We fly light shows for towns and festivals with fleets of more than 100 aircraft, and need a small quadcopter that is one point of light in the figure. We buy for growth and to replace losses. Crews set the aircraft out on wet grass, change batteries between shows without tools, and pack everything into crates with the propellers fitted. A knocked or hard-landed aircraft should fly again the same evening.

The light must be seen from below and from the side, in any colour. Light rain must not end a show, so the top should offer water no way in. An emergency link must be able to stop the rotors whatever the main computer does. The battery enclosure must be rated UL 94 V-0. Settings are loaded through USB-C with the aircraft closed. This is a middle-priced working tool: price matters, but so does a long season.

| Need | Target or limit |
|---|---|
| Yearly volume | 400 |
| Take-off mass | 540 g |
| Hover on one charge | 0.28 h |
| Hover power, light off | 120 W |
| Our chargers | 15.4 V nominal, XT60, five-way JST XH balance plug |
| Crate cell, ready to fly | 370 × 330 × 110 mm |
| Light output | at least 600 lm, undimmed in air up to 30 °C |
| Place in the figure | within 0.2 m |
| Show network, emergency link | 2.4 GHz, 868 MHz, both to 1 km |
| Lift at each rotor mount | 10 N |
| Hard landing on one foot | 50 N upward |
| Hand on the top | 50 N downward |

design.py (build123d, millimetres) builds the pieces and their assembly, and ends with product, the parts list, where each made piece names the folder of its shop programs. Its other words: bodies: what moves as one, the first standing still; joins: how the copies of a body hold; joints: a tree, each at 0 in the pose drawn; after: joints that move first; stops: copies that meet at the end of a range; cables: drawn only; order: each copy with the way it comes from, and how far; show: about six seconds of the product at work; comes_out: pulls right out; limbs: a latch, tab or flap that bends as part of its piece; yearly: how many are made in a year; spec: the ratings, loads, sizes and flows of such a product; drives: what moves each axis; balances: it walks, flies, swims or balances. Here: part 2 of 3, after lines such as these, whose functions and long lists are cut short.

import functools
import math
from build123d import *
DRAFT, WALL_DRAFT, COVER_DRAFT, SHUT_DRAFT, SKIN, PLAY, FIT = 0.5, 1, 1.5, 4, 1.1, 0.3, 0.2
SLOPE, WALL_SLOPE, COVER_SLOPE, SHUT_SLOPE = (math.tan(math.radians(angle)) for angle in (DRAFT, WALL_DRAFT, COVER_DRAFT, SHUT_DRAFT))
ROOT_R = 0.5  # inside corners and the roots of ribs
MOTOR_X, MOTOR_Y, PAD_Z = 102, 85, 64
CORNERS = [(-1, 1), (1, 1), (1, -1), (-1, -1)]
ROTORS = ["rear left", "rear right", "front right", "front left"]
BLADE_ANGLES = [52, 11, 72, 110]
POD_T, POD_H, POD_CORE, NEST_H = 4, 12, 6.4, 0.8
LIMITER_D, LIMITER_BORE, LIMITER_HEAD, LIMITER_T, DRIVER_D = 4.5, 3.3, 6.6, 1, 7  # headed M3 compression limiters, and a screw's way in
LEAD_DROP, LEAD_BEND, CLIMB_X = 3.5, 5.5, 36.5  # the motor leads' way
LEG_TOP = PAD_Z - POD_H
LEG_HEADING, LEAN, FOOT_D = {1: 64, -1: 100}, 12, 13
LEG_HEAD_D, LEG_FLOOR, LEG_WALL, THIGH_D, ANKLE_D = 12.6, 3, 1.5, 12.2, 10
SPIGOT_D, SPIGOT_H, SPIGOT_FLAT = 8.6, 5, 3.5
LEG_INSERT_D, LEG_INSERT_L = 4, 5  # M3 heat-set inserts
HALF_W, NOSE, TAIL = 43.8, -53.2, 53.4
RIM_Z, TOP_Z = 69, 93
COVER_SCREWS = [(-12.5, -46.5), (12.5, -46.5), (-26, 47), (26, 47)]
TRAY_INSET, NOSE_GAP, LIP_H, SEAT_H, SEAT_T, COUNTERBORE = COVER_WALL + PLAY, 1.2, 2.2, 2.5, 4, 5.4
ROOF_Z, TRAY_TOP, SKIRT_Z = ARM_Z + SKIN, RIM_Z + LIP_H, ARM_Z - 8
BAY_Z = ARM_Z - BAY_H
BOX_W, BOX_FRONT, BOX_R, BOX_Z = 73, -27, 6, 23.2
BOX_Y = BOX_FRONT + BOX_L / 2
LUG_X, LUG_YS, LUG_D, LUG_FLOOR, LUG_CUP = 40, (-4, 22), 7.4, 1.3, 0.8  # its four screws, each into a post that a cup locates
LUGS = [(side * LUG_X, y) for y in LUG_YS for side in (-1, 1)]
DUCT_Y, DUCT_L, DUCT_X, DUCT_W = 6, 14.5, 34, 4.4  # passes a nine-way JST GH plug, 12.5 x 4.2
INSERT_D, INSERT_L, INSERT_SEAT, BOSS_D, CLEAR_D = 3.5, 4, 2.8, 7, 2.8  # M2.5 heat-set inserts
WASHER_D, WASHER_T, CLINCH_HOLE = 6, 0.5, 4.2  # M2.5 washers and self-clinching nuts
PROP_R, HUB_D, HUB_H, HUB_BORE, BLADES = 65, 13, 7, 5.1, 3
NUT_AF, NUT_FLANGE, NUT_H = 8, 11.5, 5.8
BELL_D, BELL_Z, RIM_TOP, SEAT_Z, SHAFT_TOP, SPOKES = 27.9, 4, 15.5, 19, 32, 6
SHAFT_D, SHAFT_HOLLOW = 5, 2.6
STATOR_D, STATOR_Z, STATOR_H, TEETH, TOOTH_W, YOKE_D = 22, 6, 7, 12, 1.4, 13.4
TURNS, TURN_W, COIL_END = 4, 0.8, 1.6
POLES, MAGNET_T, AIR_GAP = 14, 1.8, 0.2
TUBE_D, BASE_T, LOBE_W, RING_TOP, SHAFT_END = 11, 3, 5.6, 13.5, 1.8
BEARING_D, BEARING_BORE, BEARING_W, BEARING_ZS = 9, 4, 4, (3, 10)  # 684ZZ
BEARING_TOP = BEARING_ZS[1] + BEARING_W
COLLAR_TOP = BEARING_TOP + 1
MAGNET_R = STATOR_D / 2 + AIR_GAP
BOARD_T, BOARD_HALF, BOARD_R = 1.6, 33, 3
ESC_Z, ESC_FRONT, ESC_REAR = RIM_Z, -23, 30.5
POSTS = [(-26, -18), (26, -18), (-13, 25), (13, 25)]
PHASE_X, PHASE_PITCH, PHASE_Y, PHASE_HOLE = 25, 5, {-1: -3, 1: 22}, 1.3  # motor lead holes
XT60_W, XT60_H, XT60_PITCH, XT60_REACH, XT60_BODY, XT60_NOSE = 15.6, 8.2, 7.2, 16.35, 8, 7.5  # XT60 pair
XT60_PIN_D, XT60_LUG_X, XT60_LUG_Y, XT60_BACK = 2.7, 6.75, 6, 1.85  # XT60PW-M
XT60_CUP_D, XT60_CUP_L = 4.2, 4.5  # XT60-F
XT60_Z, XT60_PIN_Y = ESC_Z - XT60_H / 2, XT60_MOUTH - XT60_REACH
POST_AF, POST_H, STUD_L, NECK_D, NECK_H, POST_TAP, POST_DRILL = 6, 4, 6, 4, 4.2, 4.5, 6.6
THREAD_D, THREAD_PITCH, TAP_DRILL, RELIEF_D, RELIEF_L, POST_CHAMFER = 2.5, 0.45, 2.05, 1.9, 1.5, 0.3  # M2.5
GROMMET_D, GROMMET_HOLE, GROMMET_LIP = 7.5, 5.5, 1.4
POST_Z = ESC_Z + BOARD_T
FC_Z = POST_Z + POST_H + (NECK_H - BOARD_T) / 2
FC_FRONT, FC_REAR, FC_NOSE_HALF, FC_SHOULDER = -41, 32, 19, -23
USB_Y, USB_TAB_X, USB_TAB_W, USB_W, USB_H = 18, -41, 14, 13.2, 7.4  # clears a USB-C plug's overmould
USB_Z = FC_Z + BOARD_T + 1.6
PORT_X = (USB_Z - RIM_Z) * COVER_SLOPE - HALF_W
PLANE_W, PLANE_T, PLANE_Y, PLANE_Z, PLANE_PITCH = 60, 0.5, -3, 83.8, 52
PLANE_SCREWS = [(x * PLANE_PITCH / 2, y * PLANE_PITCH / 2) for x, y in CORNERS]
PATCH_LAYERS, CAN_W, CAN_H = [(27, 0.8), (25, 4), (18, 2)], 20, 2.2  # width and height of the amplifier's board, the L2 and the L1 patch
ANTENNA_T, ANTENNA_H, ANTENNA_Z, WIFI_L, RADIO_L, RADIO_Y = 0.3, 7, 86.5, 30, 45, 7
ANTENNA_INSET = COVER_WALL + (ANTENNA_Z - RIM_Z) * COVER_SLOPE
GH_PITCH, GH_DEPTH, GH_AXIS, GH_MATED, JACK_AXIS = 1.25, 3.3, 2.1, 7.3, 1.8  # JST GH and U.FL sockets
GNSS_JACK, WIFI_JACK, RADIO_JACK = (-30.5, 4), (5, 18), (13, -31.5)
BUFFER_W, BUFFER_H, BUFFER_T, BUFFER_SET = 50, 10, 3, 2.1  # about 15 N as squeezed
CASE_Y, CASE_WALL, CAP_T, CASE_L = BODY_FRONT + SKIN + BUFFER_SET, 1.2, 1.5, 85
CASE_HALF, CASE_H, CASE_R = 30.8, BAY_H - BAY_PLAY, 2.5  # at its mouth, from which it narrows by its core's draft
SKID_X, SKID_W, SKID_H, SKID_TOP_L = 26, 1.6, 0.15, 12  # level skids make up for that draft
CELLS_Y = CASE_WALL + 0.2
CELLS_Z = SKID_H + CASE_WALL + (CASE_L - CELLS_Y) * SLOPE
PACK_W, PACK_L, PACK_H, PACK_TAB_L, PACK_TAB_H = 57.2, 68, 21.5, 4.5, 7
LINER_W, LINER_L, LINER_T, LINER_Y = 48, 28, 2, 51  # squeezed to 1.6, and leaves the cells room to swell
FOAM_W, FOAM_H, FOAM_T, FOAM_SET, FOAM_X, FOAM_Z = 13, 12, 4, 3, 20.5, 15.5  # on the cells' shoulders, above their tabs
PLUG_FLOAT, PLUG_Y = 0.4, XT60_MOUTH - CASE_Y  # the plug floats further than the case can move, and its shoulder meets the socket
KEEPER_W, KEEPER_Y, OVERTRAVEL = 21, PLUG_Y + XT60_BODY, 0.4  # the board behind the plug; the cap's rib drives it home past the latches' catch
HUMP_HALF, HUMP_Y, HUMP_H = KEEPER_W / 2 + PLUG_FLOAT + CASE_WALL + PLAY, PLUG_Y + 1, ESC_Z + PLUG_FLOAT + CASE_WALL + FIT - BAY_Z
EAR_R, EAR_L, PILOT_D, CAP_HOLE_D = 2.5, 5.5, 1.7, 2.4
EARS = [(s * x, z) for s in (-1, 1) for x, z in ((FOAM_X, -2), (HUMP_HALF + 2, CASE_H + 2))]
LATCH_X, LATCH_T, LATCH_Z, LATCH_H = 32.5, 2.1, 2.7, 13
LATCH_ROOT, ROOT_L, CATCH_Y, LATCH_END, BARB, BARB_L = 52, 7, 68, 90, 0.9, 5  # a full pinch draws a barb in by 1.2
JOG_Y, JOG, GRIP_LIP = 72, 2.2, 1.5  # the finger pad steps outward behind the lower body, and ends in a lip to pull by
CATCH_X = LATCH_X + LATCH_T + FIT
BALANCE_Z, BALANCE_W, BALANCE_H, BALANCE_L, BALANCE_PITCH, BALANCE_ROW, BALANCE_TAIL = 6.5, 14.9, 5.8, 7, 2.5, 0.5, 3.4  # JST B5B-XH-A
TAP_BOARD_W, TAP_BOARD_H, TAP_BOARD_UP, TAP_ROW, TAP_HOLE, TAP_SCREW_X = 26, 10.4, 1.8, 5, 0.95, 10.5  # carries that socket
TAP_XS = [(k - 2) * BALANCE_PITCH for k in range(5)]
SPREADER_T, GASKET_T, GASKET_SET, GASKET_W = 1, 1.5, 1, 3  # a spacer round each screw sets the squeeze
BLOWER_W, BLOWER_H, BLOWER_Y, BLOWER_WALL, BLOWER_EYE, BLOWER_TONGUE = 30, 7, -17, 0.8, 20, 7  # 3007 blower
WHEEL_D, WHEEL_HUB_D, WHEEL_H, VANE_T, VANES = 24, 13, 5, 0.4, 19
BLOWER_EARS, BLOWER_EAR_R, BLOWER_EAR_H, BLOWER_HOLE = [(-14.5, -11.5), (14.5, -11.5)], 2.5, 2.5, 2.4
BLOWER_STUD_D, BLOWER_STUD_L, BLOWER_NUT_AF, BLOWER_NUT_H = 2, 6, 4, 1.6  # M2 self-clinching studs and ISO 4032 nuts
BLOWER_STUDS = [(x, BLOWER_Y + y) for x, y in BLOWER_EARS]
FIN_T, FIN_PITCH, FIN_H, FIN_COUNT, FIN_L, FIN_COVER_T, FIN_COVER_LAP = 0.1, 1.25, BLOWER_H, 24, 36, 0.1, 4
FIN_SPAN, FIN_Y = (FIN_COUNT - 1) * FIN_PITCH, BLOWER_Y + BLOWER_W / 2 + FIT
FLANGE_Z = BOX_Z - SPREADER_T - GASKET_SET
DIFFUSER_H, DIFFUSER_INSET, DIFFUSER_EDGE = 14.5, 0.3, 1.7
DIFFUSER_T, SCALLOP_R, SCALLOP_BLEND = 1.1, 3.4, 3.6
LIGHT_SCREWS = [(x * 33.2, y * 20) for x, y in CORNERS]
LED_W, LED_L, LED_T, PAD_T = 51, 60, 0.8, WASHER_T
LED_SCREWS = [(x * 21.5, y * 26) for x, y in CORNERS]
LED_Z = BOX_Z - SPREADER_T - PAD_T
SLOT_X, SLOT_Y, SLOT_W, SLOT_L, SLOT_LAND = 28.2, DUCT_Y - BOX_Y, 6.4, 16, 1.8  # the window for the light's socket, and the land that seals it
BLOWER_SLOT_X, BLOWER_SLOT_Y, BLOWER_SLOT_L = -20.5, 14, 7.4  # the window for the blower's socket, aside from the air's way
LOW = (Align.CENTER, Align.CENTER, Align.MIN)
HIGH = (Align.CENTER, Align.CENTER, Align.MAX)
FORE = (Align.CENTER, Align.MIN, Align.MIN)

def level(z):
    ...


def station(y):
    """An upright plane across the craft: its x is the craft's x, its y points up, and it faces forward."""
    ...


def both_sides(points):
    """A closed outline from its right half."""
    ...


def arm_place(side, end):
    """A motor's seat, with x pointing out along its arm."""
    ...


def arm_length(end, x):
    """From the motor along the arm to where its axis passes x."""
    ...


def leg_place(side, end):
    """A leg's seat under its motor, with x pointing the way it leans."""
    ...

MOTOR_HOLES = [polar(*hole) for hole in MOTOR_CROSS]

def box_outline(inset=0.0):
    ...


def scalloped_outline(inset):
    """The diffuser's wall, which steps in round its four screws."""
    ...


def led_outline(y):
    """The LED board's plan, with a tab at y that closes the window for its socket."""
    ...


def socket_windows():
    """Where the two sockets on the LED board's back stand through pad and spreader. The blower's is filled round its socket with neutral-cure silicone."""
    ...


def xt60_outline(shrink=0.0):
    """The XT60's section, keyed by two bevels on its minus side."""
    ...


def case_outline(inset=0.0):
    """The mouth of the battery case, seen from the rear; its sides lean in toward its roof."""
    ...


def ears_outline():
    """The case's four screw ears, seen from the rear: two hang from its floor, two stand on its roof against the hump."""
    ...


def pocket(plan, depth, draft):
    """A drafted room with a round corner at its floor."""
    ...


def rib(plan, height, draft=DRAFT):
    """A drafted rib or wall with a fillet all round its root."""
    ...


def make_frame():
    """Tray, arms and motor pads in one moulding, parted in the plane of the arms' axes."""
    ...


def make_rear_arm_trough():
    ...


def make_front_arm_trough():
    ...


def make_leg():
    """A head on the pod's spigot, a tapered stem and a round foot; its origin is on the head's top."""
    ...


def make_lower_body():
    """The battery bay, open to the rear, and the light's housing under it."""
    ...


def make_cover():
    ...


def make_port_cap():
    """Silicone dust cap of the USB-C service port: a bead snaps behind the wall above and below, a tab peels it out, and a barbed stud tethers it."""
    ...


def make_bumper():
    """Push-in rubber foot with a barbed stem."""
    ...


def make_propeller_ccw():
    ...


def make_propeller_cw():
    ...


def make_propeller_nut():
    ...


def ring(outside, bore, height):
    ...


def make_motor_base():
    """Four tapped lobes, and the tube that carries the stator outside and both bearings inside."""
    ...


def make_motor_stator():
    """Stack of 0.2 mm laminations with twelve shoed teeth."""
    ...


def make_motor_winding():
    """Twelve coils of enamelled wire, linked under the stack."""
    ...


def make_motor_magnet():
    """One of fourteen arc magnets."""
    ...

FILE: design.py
def make_motor_ring():
    """The steel ring that carries the magnets and closes their flux."""
    with BuildPart() as part:
        with Locations((0, 0, BELL_Z)):
            add(ring(BELL_D, 2 * (MAGNET_R + MAGNET_T), RING_TOP - BELL_Z))
        chamfer(part.faces().sort_by(Axis.Z)[0].outer_wire().edges(), 0.4)
    return part.part


def make_motor_bell():
    """Rim, six spokes and the hub, whose serrated seat drives the propeller."""
    r, rim, hub = BELL_D / 2, BELL_D / 2 - 2.2, HUB_D / 2 - 0.7
    with BuildPart() as bell:
        with BuildSketch(Plane.XZ):
            Polygon((SHAFT_D / 2, COLLAR_TOP), (hub, COLLAR_TOP + 0.4), (rim - 1, RIM_TOP - 0.4), (rim, RING_TOP + 0.5),
                    (rim + 0.4, RING_TOP), (r, RING_TOP), (r, RIM_TOP - 0.6), (r - 0.6, RIM_TOP), (rim + 0.5, RIM_TOP), (rim, RIM_TOP + 0.5),
                    (hub, SEAT_Z - 1.2), (hub - 0.3, SEAT_Z), (SHAFT_D / 2, SEAT_Z), align=None)
        revolve(axis=Axis.Z)
        with BuildSketch(level(RING_TOP)) as windows:
            Circle(rim + 0.2)
            Circle(hub + 0.4, mode=Mode.SUBTRACT)
            with PolarLocations(r / 2, SPOKES, start_angle=15):
                Rectangle(r, 1.5, mode=Mode.SUBTRACT)
            fillet(windows.vertices(), 1)
        extrude(amount=SEAT_Z, mode=Mode.SUBTRACT)
        with Locations((0, 0, SEAT_Z)):
            with PolarLocations(4.2, 12):
                Box(1.8, 0.5, 0.3, align=HIGH, mode=Mode.SUBTRACT)
    return bell.part


def make_motor_shaft():
    """Hollow shaft, pressed into the bell up to its collar: M5 for the propeller above, M3 for the threadlocked retaining screw below."""
    with BuildPart() as shaft:
        with BuildSketch(Plane.XZ):
            Polygon((1.5, SHAFT_END), (BEARING_BORE / 2, SHAFT_END), (BEARING_BORE / 2, BEARING_TOP), (2.8, BEARING_TOP), (2.8, BEARING_TOP + 0.3),
                    (3.5, BEARING_TOP + 0.3), (3.5, COLLAR_TOP), (SHAFT_D / 2, COLLAR_TOP), (SHAFT_D / 2, SHAFT_TOP - 0.4),
                    (SHAFT_D / 2 - 0.4, SHAFT_TOP), (SHAFT_HOLLOW / 2, SHAFT_TOP), (SHAFT_HOLLOW / 2, SHAFT_END + 6), (1.5, SHAFT_END + 6), align=None)
        revolve(axis=Axis.Z)
    return shaft.part


def make_o_ring():
    """Preloads the bearings through the washer."""
    with BuildPart() as o_ring:
        Torus(BEARING_BORE / 2 + 0.5, 0.5)
    return o_ring.part


# ---------------------------------------------------------------- fasteners

def button_screw(d, length, head=None):
    """ISO 7380."""
    head, high, key = head or 1.9 * d - 0.05 * (d < 3), 0.55 * d, 1.5 if d < 3 else 2
    with BuildPart() as screw:
        with BuildSketch(Plane.XZ):
            with BuildLine():
                side = Polyline((0.4 * d, high), (0, high), (0, -length), (0.38 * d, -length), (d / 2, 0.12 * d - length), (d / 2, 0), (head / 2, 0), (head / 2, 0.25))
                RadiusArc(side @ 1, side @ 0, -0.6 * head)
            make_face()
        revolve(axis=Axis.Z)
        with BuildSketch(level(high)):
            RegularPolygon(key / 2, 6, major_radius=False)
        extrude(amount=-0.65 * high, mode=Mode.SUBTRACT)
    return screw.part


def make_tapping_screw():
    with BuildPart() as screw:
        with BuildSketch(Plane.XZ):
            Polygon((0, -6.5), (0.2, -6.5), (1.1, -4.7), (1.1, 0), (2.1, 0), (2.1, 1.1), (1.4, 1.8), (0, 1.8), align=None)
        revolve(axis=Axis.Z)
        with Locations((0, 0, 1.8)):
            with PolarLocations(0, 2, angular_range=180):
                Box(2, 0.5, 1, align=HIGH, mode=Mode.SUBTRACT)
    return screw.part


def flanged_screw(d, length):
    """ISO 7380-2."""
    with BuildPart() as screw:
        add(button_screw(d, length))
        Cylinder(1.15 * d, 0.2 * d, align=LOW)
    return screw.part


def threaded_insert(outside, thread, length):
    with BuildPart() as insert:
        Cylinder(outside / 2, length, align=HIGH)
        Cylinder(thread / 2, length, align=HIGH, mode=Mode.SUBTRACT)
    return insert.part


def make_limiter():
    """As long as the pad is thick: the screw clamps the motor to metal, and the head holds the nylon."""
    with BuildPart() as limiter:
        Cylinder(LIMITER_D / 2, POD_T, align=LOW)
        chamfer(limiter.edges().group_by(Axis.Z)[-1], 0.15)
        Cylinder(LIMITER_HEAD / 2, LIMITER_T, align=HIGH)
        Hole(LIMITER_BORE / 2)
    return limiter.part


def make_clinch_nut():
    with BuildPart() as nut:
        Cylinder(3.15, 1.5, align=LOW)
        Cylinder(CLINCH_HOLE / 2, 0.9, align=HIGH)
        Hole(THREAD_D / 2)
    return nut.part


def make_clinch_stud():
    """Its head lies flush in the sheet's far face."""
    with BuildPart() as stud:
        Cylinder(BLOWER_STUD_D / 2, BLOWER_STUD_L, align=LOW)
        chamfer(stud.edges().group_by(Axis.Z)[-1], 0.12 * BLOWER_STUD_D)
    return stud.part


def make_blower_nut():
    """ISO 4032."""
    with BuildPart() as nut:
        with BuildSketch():
            RegularPolygon(BLOWER_NUT_AF / 2, 6, major_radius=False)
            Circle(BLOWER_STUD_D / 2, mode=Mode.SUBTRACT)
        extrude(amount=BLOWER_NUT_H)
    return nut.part


def make_board_post():
    """Clamps the speed controller; its neck carries a grommet of the flight board and sets its squeeze."""
    top, r, c = POST_H + NECK_H, THREAD_D / 2, POST_CHAMFER
    with BuildPart() as post:
        with BuildSketch():
            RegularPolygon(POST_AF / 2, 6, major_radius=False)
        extrude(amount=POST_H)
        with BuildSketch(Plane.XZ):
            Polygon((0, -STUD_L), (r - c, -STUD_L), (r, c - STUD_L), (r, -RELIEF_L), (RELIEF_D / 2, -RELIEF_L), (RELIEF_D / 2, 0), (NECK_D / 2, 0),
                    (NECK_D / 2, top - c), (NECK_D / 2 - c, top), (0, top), align=None)
        revolve(axis=Axis.Z)
        with BuildSketch(Plane.XZ):
            Polygon((0, top), (r, top), (r, top - POST_TAP), (TAP_DRILL / 2, top - POST_TAP), (TAP_DRILL / 2, top - POST_DRILL + 0.3 * TAP_DRILL), (0, top - POST_DRILL), align=None)
        revolve(axis=Axis.Z, mode=Mode.SUBTRACT)
    return post.part


def make_grommet():
    with BuildPart() as grommet:
        Cylinder(GROMMET_HOLE / 2, BOARD_T, align=LOW)
        with Locations((0, 0, -GROMMET_LIP), (0, 0, BOARD_T)):
            Cylinder(GROMMET_D / 2, GROMMET_LIP, align=LOW)
        Hole(NECK_D / 2)
    return grommet.part


# ---------------------------------------------------------------- boards and antennas

def phase_holes(side, end):
    return [(side * PHASE_X, PHASE_Y[end] + k * PHASE_PITCH) for k in (-1, 0, 1)]


def make_speed_controller():
    with BuildPart() as board:
        with BuildSketch():
            with Locations((0, (ESC_FRONT + ESC_REAR) / 2)):
                RectangleRounded(2 * BOARD_HALF, ESC_REAR - ESC_FRONT, BOARD_R)
            with Locations(*POSTS):
                Circle(CLEAR_D / 2, mode=Mode.SUBTRACT)
            with Locations(*[hole for corner in CORNERS for hole in phase_holes(*corner)]):
                Circle(PHASE_HOLE / 2, mode=Mode.SUBTRACT)
            with Locations((0, XT60_PIN_Y)):
                with GridLocations(XT60_PITCH, 1, 2, 1):
                    Circle(XT60_PIN_D / 2, mode=Mode.SUBTRACT)
                with Locations((-XT60_LUG_X, XT60_LUG_Y), (XT60_LUG_X, XT60_LUG_Y)):
                    SlotOverall(1.7, 0.6, rotation=90, mode=Mode.SUBTRACT)
        extrude(amount=BOARD_T)
    return board.part


def make_flight_board():
    with BuildPart() as board:
        with BuildSketch() as plan:
            Polygon(*both_sides([(FC_NOSE_HALF, FC_FRONT), (BOARD_HALF, FC_SHOULDER), (BOARD_HALF, FC_REAR)]), align=None)
            with Locations((USB_TAB_X, USB_Y)):
                Rectangle(BOARD_HALF, USB_TAB_W, align=(Align.MIN, Align.CENTER))
            fillet(plan.vertices(), BOARD_R / 2)
            with Locations(*POSTS):
                Circle(GROMMET_HOLE / 2, mode=Mode.SUBTRACT)
        extrude(amount=BOARD_T)
    return board.part


def make_ground_plane():
    """Bare aluminium, with a window for the antenna's amplifier."""
    with BuildPart() as plane:
        with BuildSketch():
            RectangleRounded(PLANE_W, PLANE_W, BOARD_R)
            RectangleRounded(CAN_W + 2 * PLAY, CAN_W + 2 * PLAY, 1, mode=Mode.SUBTRACT)
            with Locations(*PLANE_SCREWS):
                Circle(CLEAR_D / 2, mode=Mode.SUBTRACT)
        extrude(amount=PLANE_T)
    return plane.part


def make_gnss_patch():
    """Two stacked patches on a board, with the filters and the amplifier in a can under it."""
    with BuildPart() as patch:
        z = 0
        for width, height in PATCH_LAYERS:
            with BuildSketch(level(z)):
                RectangleRounded(width, width, 2)
            extrude(amount=height)
            z += height
        with BuildSketch():
            RectangleRounded(CAN_W, CAN_W, 1)
        extrude(amount=-CAN_H)
    return patch.part


def strip_antenna(length):
    with BuildPart() as antenna:
        with BuildSketch():
            RectangleRounded(length, ANTENNA_H, 1)
        extrude(amount=ANTENNA_T)
    return antenna.part


def make_battery_socket():
    """XT60PW-M; it hangs under the speed controller, with its origin between the two solder pins."""
    with BuildPart() as socket:
        extrude(station(XT60_REACH) * Pos(0, -XT60_H / 2) * xt60_outline(), XT60_REACH + XT60_BACK)
        extrude(station(XT60_REACH) * Pos(0, -XT60_H / 2) * xt60_outline(0.8), XT60_NOSE, mode=Mode.SUBTRACT)
        chamfer(socket.faces().sort_by(Axis.Y)[-1].inner_wires()[0].edges(), 0.4)
        with BuildSketch(station(XT60_REACH - 1)):
            with Locations((-XT60_PITCH / 2, -XT60_H / 2), (XT60_PITCH / 2, -XT60_H / 2)):
                Circle(1.75)
        extrude(amount=XT60_NOSE)
        fillet(socket.edges().filter_by(GeomType.CIRCLE).group_by(Axis.Y)[-1], 1)
        with GridLocations(XT60_PITCH, 1, 2, 1):
            Cylinder(XT60_PIN_D / 2 - 0.1, BOARD_T + 1, align=LOW)
        with Locations((-XT60_LUG_X, XT60_LUG_Y, -1.5), (XT60_LUG_X, XT60_LUG_Y, -1.5)):
            Box(0.4, 1, BOARD_T + 2, align=LOW)
    return socket.part


# ---------------------------------------------------------------- battery

def case_room():
    """The inside of the case, which widens toward its mouth: the cells' room, the plug's keyed pocket, behind it a wider one for its board, whose step draws the plug out,
    a way down for its leads, and the screws' pilot holes."""
    plug_z, keeper_stop, mouth = XT60_Z - BAY_Z, KEEPER_Y - 2 * OVERTRAVEL, station(CASE_L)
    grow = (CASE_L - keeper_stop) * SLOPE + PLUG_FLOAT
    with BuildPart(mode=Mode.PRIVATE) as room:
        add(pocket(mouth * case_outline(CASE_WALL), CASE_L - CELLS_Y, DRAFT))
        extrude(station(keeper_stop) * Pos(0, plug_z) * xt60_outline(-PLUG_FLOAT + 0.02), keeper_stop - HUMP_Y + 0.5, taper=DRAFT)
        with BuildSketch(mouth):
            with Locations((0, plug_z)):
                Rectangle(KEEPER_W + 2 * grow, XT60_H + 2 * grow)
        extrude(amount=CASE_L - keeper_stop, taper=DRAFT)
        with BuildSketch(mouth):
            with Locations((0, CASE_H)):
                Rectangle(KEEPER_W + 2 * grow, XT60_H / 2)
        extrude(amount=CASE_L - KEEPER_Y - XT60_CUP_L, taper=DRAFT)
        with BuildSketch(mouth):
            with Locations(*EARS):
                Circle(PILOT_D / 2)
        extrude(amount=EAR_L + 0.5)
    return room.part

def make_battery_case():
    """A sleeve, open to the rear, with a sprung latch on each side, rooted in the stiff corner at its floor. Its origin is the middle of its lower front edge."""
    outside, pad, wall = LATCH_X + LATCH_T, LATCH_X + LATCH_T + JOG, CASE_HALF - CASE_WALL
    with BuildPart() as case:
        extrude(station(CASE_L) * case_outline(), CASE_L, taper=DRAFT)
        split(bisect_by=Plane((0, 0, 0), z_dir=(0, 1, -SLOPE)))
        chamfer(case.faces().sort_by(Axis.Y)[0].edges(), 0.5)
        with BuildSketch(Plane.YZ.offset(SKID_X - SKID_W / 2)):
            Polygon((1, 1.2), (4, 0), (CASE_L, 0), (CASE_L, 1.2), align=None)
            Polygon((1, CASE_H - 1.2), (SKID_TOP_L, CASE_H - 1.2), (SKID_TOP_L - 3, CASE_H), (4, CASE_H), align=None)
        skids = extrude(amount=SKID_W, dir=(1, 0, 0))
        mirror(skids, about=Plane.YZ)
        with BuildSketch(level(CASE_H - CASE_WALL)):
            for y, half in ((HUMP_Y, HUMP_HALF - (KEEPER_W - XT60_W) / 2), (KEEPER_Y - 2 * OVERTRAVEL - 1.5, HUMP_HALF)):
                with Locations((0, y)):
                    Rectangle(2 * half, CASE_L - y + 1, align=(Align.CENTER, Align.MIN))
        extrude(amount=HUMP_H - CASE_H + CASE_WALL, taper=DRAFT)
        split(bisect_by=station(CASE_L))
        extrude(station(CASE_L) * ears_outline(), EAR_L)
        # Latches: root, beam, barb with a ramp to the front, and a ribbed finger pad that ends in a lip
        with BuildSketch(level(LATCH_Z)) as latches:
            Polygon((wall, LATCH_ROOT - ROOT_L), (outside, LATCH_ROOT - 2), (outside, CATCH_Y - BARB_L), (CATCH_X + BARB, CATCH_Y - 1), (CATCH_X + BARB, CATCH_Y),
                    (outside, CATCH_Y), (outside, JOG_Y), (pad, JOG_Y + JOG), (pad, LATCH_END - 2 * GRIP_LIP), (pad + GRIP_LIP, LATCH_END - GRIP_LIP), (pad + GRIP_LIP, LATCH_END),
                    (LATCH_X + JOG, LATCH_END), (LATCH_X + JOG, JOG_Y + JOG + 0.8), (LATCH_X, JOG_Y + 0.8), (LATCH_X, LATCH_ROOT), (wall, LATCH_ROOT), align=None)
            fillet(latches.vertices().filter_by(lambda v: abs(v.X - LATCH_X) + abs(v.Y - LATCH_ROOT) < 0.01), 1.5)
        latch = extrude(amount=LATCH_H, taper=DRAFT)
        mirror(latch, about=Plane.YZ)
        with Locations((0, (JOG_Y + LATCH_END) / 2 - 0.5, LATCH_Z)):
            with GridLocations(2 * (pad - FIT), 2, 2, 4):
                Cone(0.6, 0.6 - LATCH_H * SLOPE, LATCH_H, align=LOW)
        add(case_room(), mode=Mode.SUBTRACT)
    return case.part


def make_battery_cap():
    """Closes the case. A lip locates it, a rib backs the plug's board, two buttresses press on the cells, and two bosses carry the balance socket's board."""
    reach, lip = CASE_L - CELLS_Y - PACK_L - FOAM_SET, 2 * CASE_WALL + PLAY + 0.1
    bosses = [(-TAP_SCREW_X, BALANCE_Z), (TAP_SCREW_X, BALANCE_Z)]
    with BuildPart() as cap:
        with BuildSketch(station(CAP_T)):
            add(case_outline())
            add(ears_outline())
            with Locations((0, HUMP_H)):
                Rectangle(2 * HUMP_HALF, HUMP_H / 2, align=(Align.CENTER, Align.MAX))
            with Locations(*EARS):
                Circle(CAP_HOLE_D / 2, mode=Mode.SUBTRACT)
            with Locations((0, BALANCE_Z)):
                Rectangle(BALANCE_W + 2 * FIT, BALANCE_H + 2 * FIT, mode=Mode.SUBTRACT)
        extrude(amount=CAP_T)
        add(rib(station(0) * case_outline(CASE_WALL + PLAY + 0.1), CAP_T))
        with BuildSketch(Plane((0, -CAP_T, (SKID_H + CASE_H) / 2), x_dir=(1, 0, 0), z_dir=(0, 1, 0)), mode=Mode.PRIVATE) as inside:
            RectangleRounded(2 * (CASE_HALF - lip - CASE_H * SLOPE), CASE_H - SKID_H - 2 * lip, 2 * ROOT_R)
        add(pocket(inside.sketch, CAP_T, DRAFT), mode=Mode.SUBTRACT)
        with BuildSketch(station(0), mode=Mode.PRIVATE) as backing:
            with Locations((0, XT60_Z - BAY_Z)):
                Rectangle(1.8, 7)
        add(rib(backing.sketch, CASE_L - KEEPER_Y - BOARD_T - OVERTRAVEL))
        with BuildSketch(station(0), mode=Mode.PRIVATE) as buttresses:  # each is a bar crossed by two uprights, with the foam on its end
            with Locations((-FOAM_X, FOAM_Z), (FOAM_X, FOAM_Z)):
                Rectangle(FOAM_W, SKIN + 2 * reach * SLOPE)
                with GridLocations(FOAM_W / 2, 1, 2, 1):
                    Rectangle(SKIN + 2 * reach * SLOPE, FOAM_H)
            offset(amount=1.5 * ROOT_R)
            offset(amount=-1.5 * ROOT_R)
        add(rib(buttresses.sketch, reach))
        with BuildSketch(station(0)):
            with Locations(*bosses):
                Circle(EAR_R)
        extrude(amount=BALANCE_L - CAP_T, taper=DRAFT)
        with BuildSketch(station(CAP_T - 1)):
            with Locations(*bosses):
                Circle(PILOT_D / 2)
        extrude(amount=BALANCE_L, mode=Mode.SUBTRACT)
    return cap.part


def make_cells():
    """Four pouch cells in one sleeve; the step at the rear holds their tabs, fuse, protection board and thermistor."""
    with BuildPart() as cells:
        Box(PACK_W, PACK_L, PACK_H, align=FORE)
        fillet(cells.edges().filter_by(Axis.Y), 2)
        fillet(cells.faces().sort_by(Axis.Y)[0].edges(), 1)
        with Locations((0, PACK_L, 0.5)):
            Box(PACK_W - 5, PACK_TAB_L, PACK_TAB_H, align=FORE)
    return cells.part


def foam_sheet(width, length, thickness):
    with BuildPart() as pad:
        with BuildSketch():
            RectangleRounded(width, length, 1)
        extrude(amount=thickness)
    return pad.part


def make_foam_pad():
    return foam_sheet(FOAM_W, FOAM_H, FOAM_T)


def make_cell_liner():
    return foam_sheet(LINER_W, LINER_L, LINER_T)


def make_pack_buffer():
    return foam_sheet(BUFFER_W, BUFFER_H, BUFFER_T)


def make_battery_plug():
    """XT60-F, with the lead-ins of its nose and contacts; its origin is on the shoulder behind the nose."""
    with BuildPart() as plug:
        extrude(station(XT60_BODY) * xt60_outline(), XT60_BODY)
        extrude(station(0) * xt60_outline(0.9), XT60_NOSE)
        chamfer(plug.faces().sort_by(Axis.Y)[0].edges(), 0.5)
        with BuildSketch(station(0)):
            with GridLocations(XT60_PITCH, 1, 2, 1):
                Circle(1.78)
        extrude(amount=XT60_NOSE, mode=Mode.SUBTRACT)
        chamfer(plug.edges().filter_by(GeomType.CIRCLE).group_by(Axis.Y)[0], 0.3)
        with BuildSketch(station(XT60_BODY)):
            with GridLocations(XT60_PITCH, 1, 2, 1):
                Circle(XT60_CUP_D / 2)
                Circle(1.7, mode=Mode.SUBTRACT)
        extrude(amount=-XT60_CUP_L)
    return plug.part


def make_plug_board():
    """Soldered over the plug's cups; its ends keep the floating plug in the case."""
    with BuildPart() as board:
        with BuildSketch():
            RectangleRounded(KEEPER_W, XT60_H, 1)
            with GridLocations(XT60_PITCH, 1, 2, 1):
                Circle(XT60_CUP_D / 2 + 0.15, mode=Mode.SUBTRACT)
        extrude(amount=BOARD_T)
    return board.part


def make_balance_socket():
    """It stands on its board, at z = 0."""
    with BuildPart() as socket:
        Box(BALANCE_W, BALANCE_H, BALANCE_L, align=LOW)
        with Locations((0, 0, 2)):
            Box(BALANCE_W - 1.6, BALANCE_H - 1.6, BALANCE_L, align=LOW, mode=Mode.SUBTRACT)
        with Locations(*[(x, BALANCE_ROW, -BALANCE_TAIL) for x in TAP_XS]):
            Box(0.6, 0.6, BALANCE_TAIL + BALANCE_L - 1.5, align=LOW)
    return socket.part


def make_balance_board():
    """Its origin is under the socket; the cells' taps end in the row of holes beside it."""
    with BuildPart() as board:
        with BuildSketch():
            with Locations((0, -TAP_BOARD_UP)):
                RectangleRounded(TAP_BOARD_W, TAP_BOARD_H, 1)
            with Locations(*[(x, y) for x in TAP_XS for y in (BALANCE_ROW, -TAP_ROW)]):
                Circle(TAP_HOLE / 2, mode=Mode.SUBTRACT)
            with Locations((-TAP_SCREW_X, 0), (TAP_SCREW_X, 0)):
                Circle(CAP_HOLE_D / 2, mode=Mode.SUBTRACT)
        extrude(amount=BOARD_T)
    return board.part


# ---------------------------------------------------------------- light module

def make_heat_spreader():
    with BuildPart() as spreader:
        with BuildSketch():
            add(box_outline())
            with Locations(*LIGHT_SCREWS):
                Circle(CLEAR_D / 2, mode=Mode.SUBTRACT)
            with Locations(*LED_SCREWS):
                Circle(CLINCH_HOLE / 2, mode=Mode.SUBTRACT)
            with Locations(*BLOWER_STUDS):
                Circle(BLOWER_STUD_D / 2, mode=Mode.SUBTRACT)
            add(socket_windows(), mode=Mode.SUBTRACT)
        extrude(amount=SPREADER_T)
    return spreader.part


def make_blower():
    """Draws air through the eye in its top, and blows it out of its rear side."""
    half, bore = BLOWER_W / 2, BLOWER_W / 2 - BLOWER_WALL
    with BuildPart() as blower:
        with BuildSketch():
            Circle(half)
            Rectangle(BLOWER_W, half, align=(Align.CENTER, Align.MIN))
        extrude(amount=BLOWER_H)
        with BuildSketch():
            for x, y in BLOWER_EARS:
                SlotCenterPoint((x / 2, y / 2), (x, y), 2 * BLOWER_EAR_R)
            with Locations(*BLOWER_EARS):
                Circle(BLOWER_HOLE / 2, mode=Mode.SUBTRACT)
        extrude(amount=BLOWER_EAR_H)
        with BuildSketch(level(BLOWER_WALL)):
            Circle(bore)
            Polygon((0, 0), (bore, 0), (bore, half), (-bore, half), (-BLOWER_TONGUE, WHEEL_D / 2), align=None)
        extrude(amount=BLOWER_H - 2 * BLOWER_WALL, mode=Mode.SUBTRACT)
        with Locations((0, 0, BLOWER_H)):
            Cylinder(BLOWER_EYE / 2, BLOWER_WALL, align=HIGH, mode=Mode.SUBTRACT)
        with BuildSketch(level(BLOWER_WALL)):
            Circle(WHEEL_HUB_D / 2)
            with PolarLocations(WHEEL_D / 2, VANES):
                Rectangle(WHEEL_HUB_D / 4, VANE_T, align=(Align.MAX, Align.CENTER))
        extrude(amount=WHEEL_H)
    return blower.part


def make_light_fins():
    """A strip folded to a square wave, bonded to the spreader with thermal epoxy; its channels run from the blower's outlet to the tail."""
    with BuildPart() as fins:
        with BuildSketch(station(FIN_L)):
            for k in range(FIN_COUNT):
                with Locations((k * FIN_PITCH, FIN_H / 2)):
                    Rectangle(FIN_T, FIN_H)
            for k in range(FIN_COUNT - 1):
                with Locations(((k + 0.5) * FIN_PITCH, FIN_T / 2 if k % 2 else FIN_H - FIN_T / 2)):
                    Rectangle(FIN_PITCH, FIN_T)
        extrude(amount=FIN_L)
    return fins.part


def make_fin_cover():
    """Self-adhesive film. It roofs the fins and laps onto the blower, so that all the air goes between them."""
    with BuildPart() as cover:
        with BuildSketch():
            with Locations((0, (FIN_L - FIN_COVER_LAP) / 2)):
                Rectangle(FIN_SPAN + FIN_T, FIN_L + FIN_COVER_LAP)
        extrude(amount=FIN_COVER_T)
    return cover.part


def make_gasket():
    """Self-adhesive silicone sponge. It seals the diffuser's flange all round, inboard of the screws."""
    with BuildPart() as gasket:
        with BuildSketch():
            add(box_outline())
            add(scalloped_outline(GASKET_W), mode=Mode.SUBTRACT)
            with Locations(*[(x + math.copysign(2, x), y) for x, y in LIGHT_SCREWS]):
                SlotCenterToCenter(4, WASHER_D + 0.2, mode=Mode.SUBTRACT)
        extrude(amount=GASKET_T)
    return gasket.part


def make_thermal_pad():
    """Sticks to board and spreader over its whole face, and so seals the sockets' windows and the studs' holes; in its notched corners the screws clamp through washers."""
    with BuildPart() as pad:
        with BuildSketch():
            add(led_outline(SLOT_Y))
            with Locations(*[(x * LED_W / 2, y * LED_L / 2) for x, y in CORNERS]):
                RectangleRounded(15, 15, BOARD_R, mode=Mode.SUBTRACT)
            add(socket_windows(), mode=Mode.SUBTRACT)
        extrude(amount=PAD_T)
    return pad.part


def make_led_board():
    """FR4, with filled vias under the LEDs in place of an aluminium core; it hangs face down."""
    with BuildPart() as board:
        with BuildSketch():
            add(led_outline(-SLOT_Y))
            with Locations(*LED_SCREWS):
                Circle(CLEAR_D / 2, mode=Mode.SUBTRACT)
        extrude(amount=LED_T)
    return board.part


def diffuser_cup(wall):
    """The diffuser's outside, less a wall."""
    with BuildPart(mode=Mode.PRIVATE) as cup:
        extrude(scalloped_outline(DIFFUSER_INSET + wall), DIFFUSER_H - wall, taper=WALL_DRAFT)
        fillet(cup.faces().sort_by(Axis.Z)[-1].edges(), DIFFUSER_EDGE - wall)
    return cup.part


def make_diffuser():
    """A clear cup, frosted inside, as wide as the light's housing; its rim presses into the gasket. Built rim down."""
    with BuildPart() as diffuser:
        extrude(box_outline(), DIFFUSER_T)
        add(diffuser_cup(0))
        add(diffuser_cup(DIFFUSER_T), mode=Mode.SUBTRACT)
        with Locations(*LIGHT_SCREWS):
            Cylinder(CLEAR_D / 2, DIFFUSER_T, align=LOW, mode=Mode.SUBTRACT)
    return diffuser.part


# ---------------------------------------------------------------- cable runs

UP, DOWN, LEFT, RIGHT, AHEAD, ASTERN = (0, 0, 1), (0, 0, -1), (-1, 0, 0), (1, 0, 0), (0, -1, 0), (0, 1, 0)


def cable(d, colour, points, body="frame"):
    return {"d": d, "finish": f"{colour} rubber", "through": [[body, list(at), list(way)] for at, way in points]}


def motor_leads(side, end):
    """Three phase leads from the winding down through the pad, along the arm, up beside the speed controller and over its edge.
    They are cut to length and soldered from above once that board is screwed down."""
    seat, climb, run_z, over_z = arm_place(side, end), arm_length(end, CLIMB_X), PAD_Z - LEAD_DROP, POST_Z + 2
    inward = (seat * Pos(-1, 0, 0)).position - seat.position
    leads = []
    for k, (x, y) in zip((-1, 0, 1), phase_holes(side, end)):
        at = lambda r, z: (seat * Pos(-r, 1.8 * k * side, z - PAD_Z)).position
        top = at(climb, over_z)
        across = (Vector(x, y, over_z) - top).normalized()
        leads.append(cable(1.7, "black", [(at(9.2, PAD_Z + STATOR_Z - COIL_END), DOWN), (at(9.2, run_z + LEAD_BEND), DOWN), (at(9.2 + LEAD_BEND, run_z), inward),
                                          (at(climb - LEAD_BEND, run_z), inward), (at(climb, run_z + LEAD_BEND), UP), (at(climb, over_z - LEAD_BEND), UP),
                                          (top + across * LEAD_BEND, across), ((x, y, POST_Z + 0.9), (across + Vector(0, 0, -0.2)).normalized())]))
    return leads


def controller_harness():
    """Twelve wires from the speed controller, round the flight board's nose."""
    low, high = POST_Z + GH_AXIS, FC_Z + BOARD_T + GH_AXIS
    colours = ["red", "orange", "orange", "black", "black", "black", "white", "white", "white", "white", "yellow", "blue"]
    return [cable(0.9, colour, [((x, ESC_FRONT + 1, low), AHEAD), ((x, FC_FRONT - 1, low), AHEAD), ((x, FC_FRONT - 1 - (high - low) / 2, (low + high) / 2), UP),
                                ((x, FC_FRONT - 1, high), ASTERN), ((x, FC_FRONT + 1, high), ASTERN)])
            for k, colour in enumerate(colours) for x in [(k - 5.5) * GH_PITCH]]


def light_harness():
    """Nine wires from the flight board down through the tray and the shaft, walled off from the battery, to the socket on the LED board's back."""
    high, plug, bow, socket, bend = FC_Z + BOARD_T + GH_AXIS, LED_Z + GH_MATED, BOARD_HALF + 4, SLOT_X + 0.1, 2.8
    colours = ["orange", "orange", "black", "black", "red", "green", "blue", "white", "yellow"]
    return [cable(0.9, colour, [((BOARD_HALF - 1, y, high), RIGHT), ((bow - 3.5, y, high), RIGHT), ((bow, y, high - 3.5), DOWN), ((bow, y, POST_Z), DOWN), ((DUCT_X, y, ROOF_Z), DOWN),
                                ((socket + 2 * bend, y, plug + 2 * bend), DOWN), ((socket + bend, y, plug + bend), LEFT), ((socket, y, plug), DOWN), ((socket, y, LED_Z), DOWN)])
            for k, colour in enumerate(colours) for y in [DUCT_Y + (k - 4) * GH_PITCH]]


def blower_leads():
    """Two wires from the blower's side, in a bow beside the fins, and down into the two-way plug on the LED board's back."""
    plug, bend, out_z, bow = LED_Z + GH_MATED, 2.5, BOX_Z + BLOWER_H / 2, 6
    leads = []
    for side, colour in ((1, "red"), (-1, "black")):
        out_y, y, x = BOX_Y + BLOWER_Y + BLOWER_W / 3 - side * GH_PITCH / 2, BOX_Y + BLOWER_SLOT_Y + side * GH_PITCH / 2, BLOWER_SLOT_X - bend - bow - side * GH_PITCH / 2
        leads.append(cable(0.8, colour, [((-BLOWER_W / 2, out_y, out_z), LEFT), ((BLOWER_SLOT_X - bend, out_y, out_z), LEFT), ((x, (out_y + y) / 2, plug), (0, 1, 0.3)),
                                         ((BLOWER_SLOT_X - bend, y, plug + bend), RIGHT), ((BLOWER_SLOT_X, y, plug), DOWN), ((BLOWER_SLOT_X, y, LED_Z), DOWN)]))
    return leads


def antenna_leads():
    """Each lies in a loop of about 100 mm, so that the cover lifts far enough to reach the plugs."""
    jack, loft_z, off_wall = FC_Z + BOARD_T + JACK_AXIS, PLANE_Z + 3, ANTENNA_INSET + ANTENNA_T + 0.6
    inner, outer, can_z = PLANE_W / 2 + 2.5, HALF_W - off_wall, PLANE_Z - 0.8
    gnss = [((*GNSS_JACK, jack), (-0.2, 1, 0)), ((-inner, USB_Y, PLANE_Z), (0, 1, 0.2)), ((-inner, FC_REAR - 3, loft_z), ASTERN), ((1 - outer, FC_REAR - 3, loft_z), AHEAD),
            ((1 - outer, PLANE_Y + 9, loft_z), AHEAD), ((-inner + 1, PLANE_Y, can_z), RIGHT), ((-CAN_W / 2, PLANE_Y, can_z), RIGHT)]
    wifi = [((*WIFI_JACK, jack + 0.8), ASTERN), ((WIFI_JACK[0], FC_REAR - 3, jack + 1.5), ASTERN), ((15, FC_REAR + 2, ANTENNA_Z), RIGHT), ((15, FC_REAR + 10, ANTENNA_Z), LEFT),
            ((-15, FC_REAR + 10, ANTENNA_Z), LEFT), ((-15, TAIL - off_wall, ANTENNA_Z), RIGHT), ((0, TAIL - off_wall, ANTENNA_Z), RIGHT)]
    radio = [((*RADIO_JACK, jack), RIGHT), ((inner - 3, FC_SHOULDER - 2, jack + 1), (0.6, 0.8, 0)), ((inner, FC_SHOULDER + 12, ANTENNA_Z), ASTERN), ((inner, FC_REAR + 2, ANTENNA_Z), ASTERN),
             ((outer, FC_REAR + 2, ANTENNA_Z), AHEAD), ((outer, RADIO_Y + RADIO_L / 2 - 6, ANTENNA_Z), AHEAD)]
    return [cable(1.1, "grey", points) for points in (gnss, wifi, radio)]


def pack_leads():
    """The power leads are bowed, so that the plug floats; the taps lie in a loop, so that the cap comes off."""
    step_y, step_z, cups = CASE_Y + CELLS_Y + PACK_L + PACK_TAB_L / 2, BAY_Z + CELLS_Z - PACK_L * SLOPE + PACK_TAB_H + 0.5, CASE_Y + KEEPER_Y + XT60_CUP_L
    board, row_z, bend = CASE_Y + CASE_L + CAP_T - BALANCE_L - BOARD_T, BAY_Z + BALANCE_Z + TAP_ROW, 2.3
    power = [cable(3.3, colour, [((s * 10, step_y, step_z), (0, 0.5, 0.9)), ((s * 8.5, step_y + 3, (step_z + XT60_Z) / 2), (-s * 0.3, 0, 1)),
                                 ((s * XT60_PITCH / 2, cups, XT60_Z), (-s * 0.4, -0.65, 0.7))], "battery") for s, colour in ((-1, "red"), (1, "black"))]
    taps = [cable(0.7, "white", [((x, board - 3 * bend, step_z), UP), ((x, board - 3 * bend, row_z + 3 * bend), UP), ((x, board - bend, row_z + 3 * bend), DOWN),
                                 ((x, board - bend, row_z + bend), DOWN), ((x, board, row_z), ASTERN)], "battery") for x in TAP_XS]
    return power + taps


if __name__ == "__main__":
    seats = [arm_place(*corner) for corner in CORNERS]
    rotors = [Location((side * MOTOR_X, end * MOTOR_Y, PAD_Z), (0, 0, angle)) for (side, end), angle in zip(CORNERS, BLADE_ANGLES)]
    over = Rot(180, 0, 0)
    light = Pos(0, BOX_Y, 0)
    battery = Pos(0, CASE_Y, BAY_Z)
    pack = battery * Location((0, CELLS_Y, CELLS_Z), (-DRAFT, 0, 0))
    forward, rearward, tap_y = (90, 0, 0), (-90, 0, 0), CASE_L + CAP_T - BALANCE_L
    hubs = [leg_place(*corner) for corner in CORNERS]
    base, stator, winding, magnet = make_motor_base(), make_motor_stator(), make_motor_winding(), make_motor_magnet()
    flux_ring, bell, shaft, o_ring = make_motor_ring(), make_motor_bell(), make_motor_shaft(), make_o_ring()
    outer_race, inner_race = ring(BEARING_D, 5.7, BEARING_W), ring(5.6, BEARING_BORE, BEARING_W)
    shaft_washer, shaft_screw = ring(5.6, BEARING_BORE + 0.1, 0.4), button_screw(3, 4, head=6.4)
    ccw, cw, nut, bumper = make_propeller_ccw(), make_propeller_cw(), make_propeller_nut(), make_bumper()
    motor_screw, short_screw, long_screw, cap_screw = button_screw(3, 8), button_screw(2.5, 4), button_screw(2.5, 8), make_tapping_screw()
    insert, post, grommet, washer = threaded_insert(INSERT_D, THREAD_D, INSERT_L), make_board_post(), make_grommet(), ring(WASHER_D, 2.7, WASHER_T)
    clinch_nut, led_screw, spacer = make_clinch_nut(), button_screw(2.5, 5), ring(WASHER_D, 3, GASKET_SET)
    blower_stud, blower_nut = make_clinch_stud(), make_blower_nut()
    rear_trough, front_trough = make_rear_arm_trough(), make_front_arm_trough()
    leg, leg_insert, leg_screw, limiter, foam_pad = make_leg(), threaded_insert(LEG_INSERT_D, 3, LEG_INSERT_L), flanged_screw(3, 8), make_limiter(), make_foam_pad()

    assembly = Compound(children=[
        Location() * make_frame(),  # Frame-1
        *[seat * Pos(0, 0, -POD_T) * rear_trough for seat in seats[:2]],  # Rear arm trough
        *[seat * Pos(0, 0, -POD_T) * front_trough for seat in seats[2:]],  # Front arm trough
        Location() * make_lower_body(),  # Lower body-1
        Pos(0, 0, RIM_Z) * make_cover(),  # Cover-1
        Location((PORT_X, USB_Y, USB_Z), (90, -90, 0)) * make_port_cap(),  # Port cap-1
        *[hub * leg for hub in hubs],  # Leg
        *[hub * Pos(LEAN, 0, -LEG_TOP) * bumper for hub in hubs],  # Foot bumper
        *[hub * Pos(0, 0, -SPIGOT_H) * over * leg_insert for hub in hubs],  # Leg insert
        *[hub * Pos(0, 0, -SPIGOT_H - LEG_FLOOR) * over * leg_screw for hub in hubs],  # Leg screw
        *[seat * Pos(x, y, -POD_T) * limiter for seat in seats for x, y in MOTOR_HOLES],  # Limiter
        *[seat * base for seat in seats],  # Motor base
        *[seat * stator for seat in seats],  # Motor stator
        *[seat * winding for seat in seats],  # Motor winding
        *[seat * Pos(0, 0, z) * outer_race for seat in seats for z in BEARING_ZS],  # Bearing outer ring
        *[rotor * Pos(0, 0, z) * inner_race for rotor in rotors for z in BEARING_ZS],  # Bearing inner ring
        *[rotor * shaft for rotor in rotors],  # Motor shaft
        *[rotor * bell for rotor in rotors],  # Motor bell
        *[rotor * flux_ring for rotor in rotors],  # Motor flux ring
        *[rotor * Rot(0, 0, k * 360 / POLES) * magnet for rotor in rotors for k in range(POLES)],  # Motor magnet
        *[rotor * Pos(0, 0, SHAFT_END + 0.8) * shaft_washer for rotor in rotors],  # Shaft washer
        *[rotor * Pos(0, 0, SHAFT_END + 0.4) * o_ring for rotor in rotors],  # Shaft O-ring
        *[rotor * Pos(0, 0, SHAFT_END) * over * shaft_screw for rotor in rotors],  # Shaft screw
        *[seat * Pos(x, y, -POD_T - LIMITER_T) * over * motor_screw for seat in seats for x, y in MOTOR_HOLES],  # Motor screw
        *[rotor * Pos(0, 0, SEAT_Z) * ccw for rotor in rotors[0::2]],  # Propeller CCW
        *[rotor * Pos(0, 0, SEAT_Z) * cw for rotor in rotors[1::2]],  # Propeller CW
        *[rotor * Pos(0, 0, SEAT_Z + HUB_H) * nut for rotor in rotors],  # Propeller nut
        Pos(0, 0, ESC_Z) * make_speed_controller(),  # Speed controller-1
        Pos(0, XT60_PIN_Y, ESC_Z) * make_battery_socket(),  # Battery socket-1
        *[Pos(x, y, POST_Z) * post for x, y in POSTS],  # Board post
        Pos(0, 0, FC_Z) * make_flight_board(),  # Flight board-1
        *[Pos(x, y, FC_Z) * grommet for x, y in POSTS],  # Grommet
        *[Pos(x, y, POST_Z + POST_H + NECK_H) * washer for x, y in POSTS],  # Washer
        *[light * Pos(x, y, z) * washer for z in (LED_Z, LED_Z - LED_T - WASHER_T) for x, y in LED_SCREWS],  # Washer
        Pos(0, PLANE_Y, PLANE_Z) * make_ground_plane(),  # Ground plane-1
        Pos(0, PLANE_Y, PLANE_Z + PLANE_T) * make_gnss_patch(),  # GNSS patch-1
        Location((0, TAIL - ANTENNA_INSET, ANTENNA_Z), (90 + COVER_DRAFT, 0, 0)) * strip_antenna(WIFI_L),  # Wi-Fi antenna-1
        Location((HALF_W - ANTENNA_INSET, RADIO_Y, ANTENNA_Z), (0, -COVER_DRAFT, 0)) * Rot(90, -90, 0) * strip_antenna(RADIO_L),  # Emergency antenna-1
        light * Pos(0, 0, BOX_Z - SPREADER_T) * make_heat_spreader(),  # Heat spreader-1
        light * Pos(-FIN_SPAN / 2, FIN_Y, BOX_Z) * make_light_fins(),  # Light fins-1
        light * Pos(0, FIN_Y, BOX_Z + FIN_H) * make_fin_cover(),  # Fin cover-1
        light * Pos(0, BLOWER_Y, BOX_Z) * make_blower(),  # Blower-1
        *[light * Pos(x, y, BOX_Z - SPREADER_T) * blower_stud for x, y in BLOWER_STUDS],  # Blower stud
        *[light * Pos(x, y, BOX_Z + BLOWER_EAR_H) * blower_nut for x, y in BLOWER_STUDS],  # Blower nut
        *[light * Pos(x, y, BOX_Z) * clinch_nut for x, y in LED_SCREWS],  # Clinch nut
        light * Pos(0, 0, LED_Z) * make_thermal_pad(),  # Thermal pad-1
        light * Pos(0, 0, LED_Z) * over * make_led_board(),  # LED board-1
        light * Pos(0, 0, BOX_Z - SPREADER_T - GASKET_T) * make_gasket(),  # Gasket-1

        *[light * Pos(x, y, FLANGE_Z) * spacer for x, y in LIGHT_SCREWS],  # Gasket spacer
        light * Pos(0, 0, FLANGE_Z) * over * make_diffuser(),  # Diffuser-1
        *[Pos(x, y, ESC_Z) * insert for x, y in POSTS],  # Insert
        *[light * Pos(x, y, BOX_Z) * over * insert for x, y in LIGHT_SCREWS],  # Insert
        *[Pos(x, y, RIM_Z + SEAT_H) * over * insert for x, y in COVER_SCREWS],  # Insert
        *[Pos(x, PLANE_Y + y, PLANE_Z + PLANE_T) * over * insert for x, y in PLANE_SCREWS],  # Insert
        *[Pos(x, y, POST_Z + POST_H + NECK_H + WASHER_T) * short_screw for x, y in POSTS],  # Board screw
        *[Pos(x, PLANE_Y + y, PLANE_Z) * over * short_screw for x, y in PLANE_SCREWS],  # Board screw
        *[light * Pos(x, y, LED_Z - LED_T - WASHER_T) * over * led_screw for x, y in LED_SCREWS],  # LED screw
        *[light * Pos(x, y, FLANGE_Z - DIFFUSER_T) * over * long_screw for x, y in LIGHT_SCREWS],  # Body screw
        *[Pos(x, y, RIM_Z + SEAT_H - SEAT_T) * over * long_screw for x, y in COVER_SCREWS],  # Body screw
        *[Pos(x, y, SKIRT_Z - LUG_CUP - LUG_FLOOR) * over * cap_screw for x, y in LUGS],  # Lug screw
        battery * make_battery_case(),  # Battery case-1
        pack * make_cells(),  # Cells-1
        pack * Pos(0, LINER_Y, PACK_H) * make_cell_liner(),  # Cell liner-1
        battery * Rot(-DRAFT, 0, 0) * Location((0, 0, CASE_H / 2), forward) * make_pack_buffer(),  # Pack buffer-1
        battery * Pos(0, PLUG_Y, XT60_Z - BAY_Z) * make_battery_plug(),  # Battery plug-1
        battery * Location((0, KEEPER_Y + BOARD_T, XT60_Z - BAY_Z), forward) * make_plug_board(),  # Plug board-1
        battery * Pos(0, CASE_L) * make_battery_cap(),  # Battery cap-1
        *[battery * Location((s * FOAM_X, CELLS_Y + PACK_L + FOAM_SET, FOAM_Z), forward) * foam_pad for s in (-1, 1)],  # Foam pad
        battery * Location((0, tap_y - BOARD_T, BALANCE_Z), rearward) * make_balance_board(),  # Balance board-1
        battery * Location((0, tap_y, BALANCE_Z), rearward) * make_balance_socket(),  # Balance socket-1
        *[battery * Location((x, CASE_L + CAP_T, z), rearward) * cap_screw for x, z in EARS],  # Cap screw
        *[battery * Location((s * TAP_SCREW_X, tap_y - BOARD_T, BALANCE_Z), forward) * cap_screw for s in (-1, 1)],  # Cap screw
    ])


def copies(piece, first=1, last=None):
    return [f"{piece}-{k}" for k in range(first, (last or first) + 1)]


def motor_fixed(n):
    return [f"Motor base-{n}", f"Motor stator-{n}", f"Motor winding-{n}", *copies("Bearing outer ring", 2 * n - 1, 2 * n)]


def motor_turning(n):
    return [f"Motor shaft-{n}", f"Motor bell-{n}", f"Motor flux ring-{n}", *copies("Motor magnet", POLES * (n - 1) + 1, POLES * n),
            *copies("Bearing inner ring", 2 * n - 1, 2 * n), f"Shaft washer-{n}", f"Shaft O-ring-{n}", f"Shaft screw-{n}"]


MOTOR = "brushless outrunner motor 2207, 1950 rpm/V, 4S, 40 A peak, on two 684ZZ bearings"
PROPELLERS = ["Propeller CCW-1", "Propeller CW-1", "Propeller CCW-2", "Propeller CW-2"]  # diagonal rotors share a hand, so that the craft steers in yaw
LEGS, TROUGHS = copies("Leg", 1, 4), copies("Rear arm trough", 1, 2) + copies("Front arm trough", 1, 2)
BATTERY = ["Battery case-1", "Cells-1", "Cell liner-1", "Pack buffer-1", "Battery plug-1", "Plug board-1", "Battery cap-1", *copies("Foam pad", 1, 2),
           "Balance board-1", "Balance socket-1", *copies("Cap screw", 1, 6)]
LATCH_OPEN, LATCH_HINGE = 4.8, LATCH_ROOT + 1.5


def spin(angle):
    return {name: angle for name in ROTORS}


product = {
    "name": "Light show quadcopter",
    "yearly": 400,
    "pieces": {
        "Frame": {"folder": "frame", "material": "PA6-GF30", "finish": "#1b1c1e plastic"},
        "Rear arm trough": {"folder": "rear_arm_trough", "material": "PA6-GF30", "finish": "#1b1c1e plastic"},
        "Front arm trough": {"folder": "front_arm_trough", "material": "PA6-GF30", "finish": "#1b1c1e plastic"},
        "Lower body": {"folder": "lower_body", "material": "ASA", "finish": "#1b1c1e plastic"},
        "Cover": {"folder": "cover", "material": "ASA", "finish": "#45474a plastic"},
        "Leg": {"folder": "leg", "material": "PA6-GF30", "finish": "#1b1c1e plastic"},
        "Speed controller": {"folder": "speed_controller", "material": "FR4", "finish": "black plastic"},
        "Flight board": {"folder": "flight_board", "material": "FR4", "finish": "green plastic"},
        "Ground plane": {"folder": "ground_plane", "material": "aluminium 5052-H32", "finish": "aluminium"},
        "Plug board": {"folder": "plug_board", "material": "FR4", "finish": "green plastic"},
        "Balance board": {"folder": "balance_board", "material": "FR4", "finish": "green plastic"},
        "LED board": {"folder": "led_board", "material": "FR4", "finish": "white plastic"},
        "Board post": {"folder": "board_post", "material": "aluminium 6061-T6", "finish": "aluminium",
                       "threads": [{"male": True, "d": THREAD_D, "pitch": THREAD_PITCH, "from": [0, 0, -RELIEF_L], "to": [0, 0, -STUD_L]},
                                   {"male": False, "d": THREAD_D, "pitch": THREAD_PITCH, "from": [0, 0, POST_H + NECK_H], "to": [0, 0, POST_H + NECK_H - POST_TAP]}]},
        "Heat spreader": {"folder": "heat_spreader", "material": "aluminium 5052-H32", "finish": "black anodised"},
        "Light fins": {"folder": "light_fins", "material": "aluminium 3003-H14", "finish": "aluminium"},
        "Fin cover": {"folder": "fin_cover", "material": "PET", "finish": "black plastic"},
        "Thermal pad": {"folder": "thermal_pad", "material": "silicone", "finish": "grey rubber"},
        "Gasket": {"folder": "gasket", "material": "foam", "finish": "grey foam"},
        "Diffuser": {"folder": "diffuser", "material": "PC", "finish": "clear"},
        "Battery case": {"folder": "battery_case", "material": "PC-ABS V0", "finish": "#2c2d30 plastic"},
        "Battery cap": {"folder": "battery_cap", "material": "PC-ABS V0", "finish": "#2c2d30 plastic"},
        "Foam pad": {"folder": "foam_pad", "material": "foam", "finish": "black foam"},
        "Cell liner": {"folder": "cell_liner", "material": "foam", "finish": "black foam"},
        "Pack buffer": {"folder": "pack_buffer", "material": "foam", "finish": "black foam"},
        "Propeller CCW": {"bought": "three-blade propeller 5.1 x 3.5 inch, 5 mm bore, anticlockwise", "material": "PC", "finish": "#6f6c69 translucent plastic", "grams": 4.2},
        "Propeller CW": {"bought": "three-blade propeller 5.1 x 3.5 inch, 5 mm bore, clockwise", "material": "PC", "finish": "#6f6c69 translucent plastic", "grams": 4.2},
        "Motor base": {"bought": MOTOR, "material": "aluminium", "finish": "black anodised", "grams": 2.6,
                       "threads": [{"male": False, "d": 3, "pitch": 0.5, "from": [x, y, 0], "to": [x, y, BASE_T]} for x, y in MOTOR_HOLES]},
        "Motor stator": {"bought": MOTOR, "material": "steel", "finish": "blackened steel", "grams": 7.4},
        "Motor winding": {"bought": MOTOR, "material": "copper", "finish": "copper", "grams": 5.5},
        "Bearing outer ring": {"bought": MOTOR, "material": "steel", "finish": "steel", "grams": 0.7},
        "Bearing inner ring": {"bought": MOTOR, "material": "steel", "finish": "steel", "grams": 0.3},
        "Motor shaft": {"bought": MOTOR, "material": "titanium", "finish": "stainless steel", "grams": 1.4,
                        "threads": [{"male": True, "d": SHAFT_D, "pitch": 0.8, "from": [0, 0, SHAFT_TOP], "to": [0, 0, SHAFT_TOP - 7.5]},
                                    {"male": False, "d": 3, "pitch": 0.5, "from": [0, 0, SHAFT_END], "to": [0, 0, SHAFT_END + 6]}]},
        "Motor bell": {"bought": MOTOR, "material": "aluminium", "finish": "black anodised", "grams": 2},
        "Motor flux ring": {"bought": MOTOR, "material": "steel", "finish": "blackened steel", "grams": 5.2},
        "Motor magnet": {"bought": MOTOR, "material": "neodymium", "finish": "nickel", "grams": 0.39},
        "Shaft washer": {"bought": MOTOR, "material": "brass", "finish": "brass", "grams": 0.04},
        "Shaft O-ring": {"bought": MOTOR, "material": "rubber", "finish": "black rubber", "grams": 0.02},
        "Shaft screw": {"bought": MOTOR, "material": "steel", "finish": "blackened steel", "grams": 0.4,
                        "threads": [{"male": True, "d": 3, "pitch": 0.5, "from": [0, 0, 0], "to": [0, 0, -4]}]},
        "Propeller nut": {"bought": "low flanged nylon-insert lock nut M5, for propellers", "material": "steel", "finish": "zinc steel", "grams": 1.3,
                          "threads": [{"male": False, "d": SHAFT_D, "pitch": 0.8, "from": [0, 0, 0], "to": [0, 0, NUT_H]}]},
        "Foot bumper": {"bought": "push-in rubber bumper 5.4 x 3, for a 2 mm hole", "material": "rubber", "finish": "grey rubber", "grams": 0.1},
        "Blower": {"bought": "blower fan 30 x 30 x 7, 5 V 0.75 W, 11000 rpm, 2 m3/h, 70 Pa, coated against damp, with lead and two-way JST GH plug", "material": "PBT-GF30", "finish": "black plastic", "grams": 5},
        "Port cap": {"bought": "USB-C dust cap with pull tab and tether, silicone", "material": "silicone", "finish": "#45474a rubber", "grams": 0.4},
        "Grommet": {"bought": "silicone damping grommet 4 x 7.5, for a 5.5 hole in 1.6", "material": "silicone", "finish": "blue rubber", "grams": 0.1},
        "Battery socket": {"bought": "XT60PW-M board connector, 60 A, 120 A for seconds", "material": "PA6", "finish": "yellow plastic", "grams": 3.8},
        "Battery plug": {"bought": "XT60-F connector, 60 A, 120 A for seconds", "material": "PA6", "finish": "yellow plastic", "grams": 3.4},
        "Balance socket": {"bought": "JST XH socket, 5 ways, 3 A", "material": "PA6", "finish": "white plastic", "grams": 0.4},
        "Cells": {"bought": "lithium polymer battery 4S 15.4 V 2250 mAh 50C, with protection board, 60 A slow fuse and thermistor", "material": "lithium polymer", "finish": "blue plastic", "grams": 180},
        "GNSS patch": {"bought": "active stacked GNSS patch antenna L1 + L2, 25 x 25, SAW filters and 28 dB amplifier, 3.3 V 15 mA through its U.FL lead, self-adhesive", "material": "ceramic", "finish": "beige plastic", "grams": 16},
        "Wi-Fi antenna": {"bought": "flexible 2.4 GHz antenna, self-adhesive, U.FL", "material": "PET", "finish": "black plastic", "grams": 0.5},
        "Emergency antenna": {"bought": "flexible 868 MHz antenna, self-adhesive, U.FL", "material": "PET", "finish": "black plastic", "grams": 0.7},
        "Limiter": {"bought": "headed compression limiter for M3, 4.5 x 4, knurled", "material": "aluminium", "finish": "aluminium", "grams": 0.15},
        # Machine screws take a nylon patch for a thread lock. A motor's are tightened to 0.6 N m, about 1 kN through each limiter; a leg's to 0.3 N m, the others to 0.15 N m
        "Motor screw": {"bought": "ISO7380 M3x8", "finish": "blackened steel"},
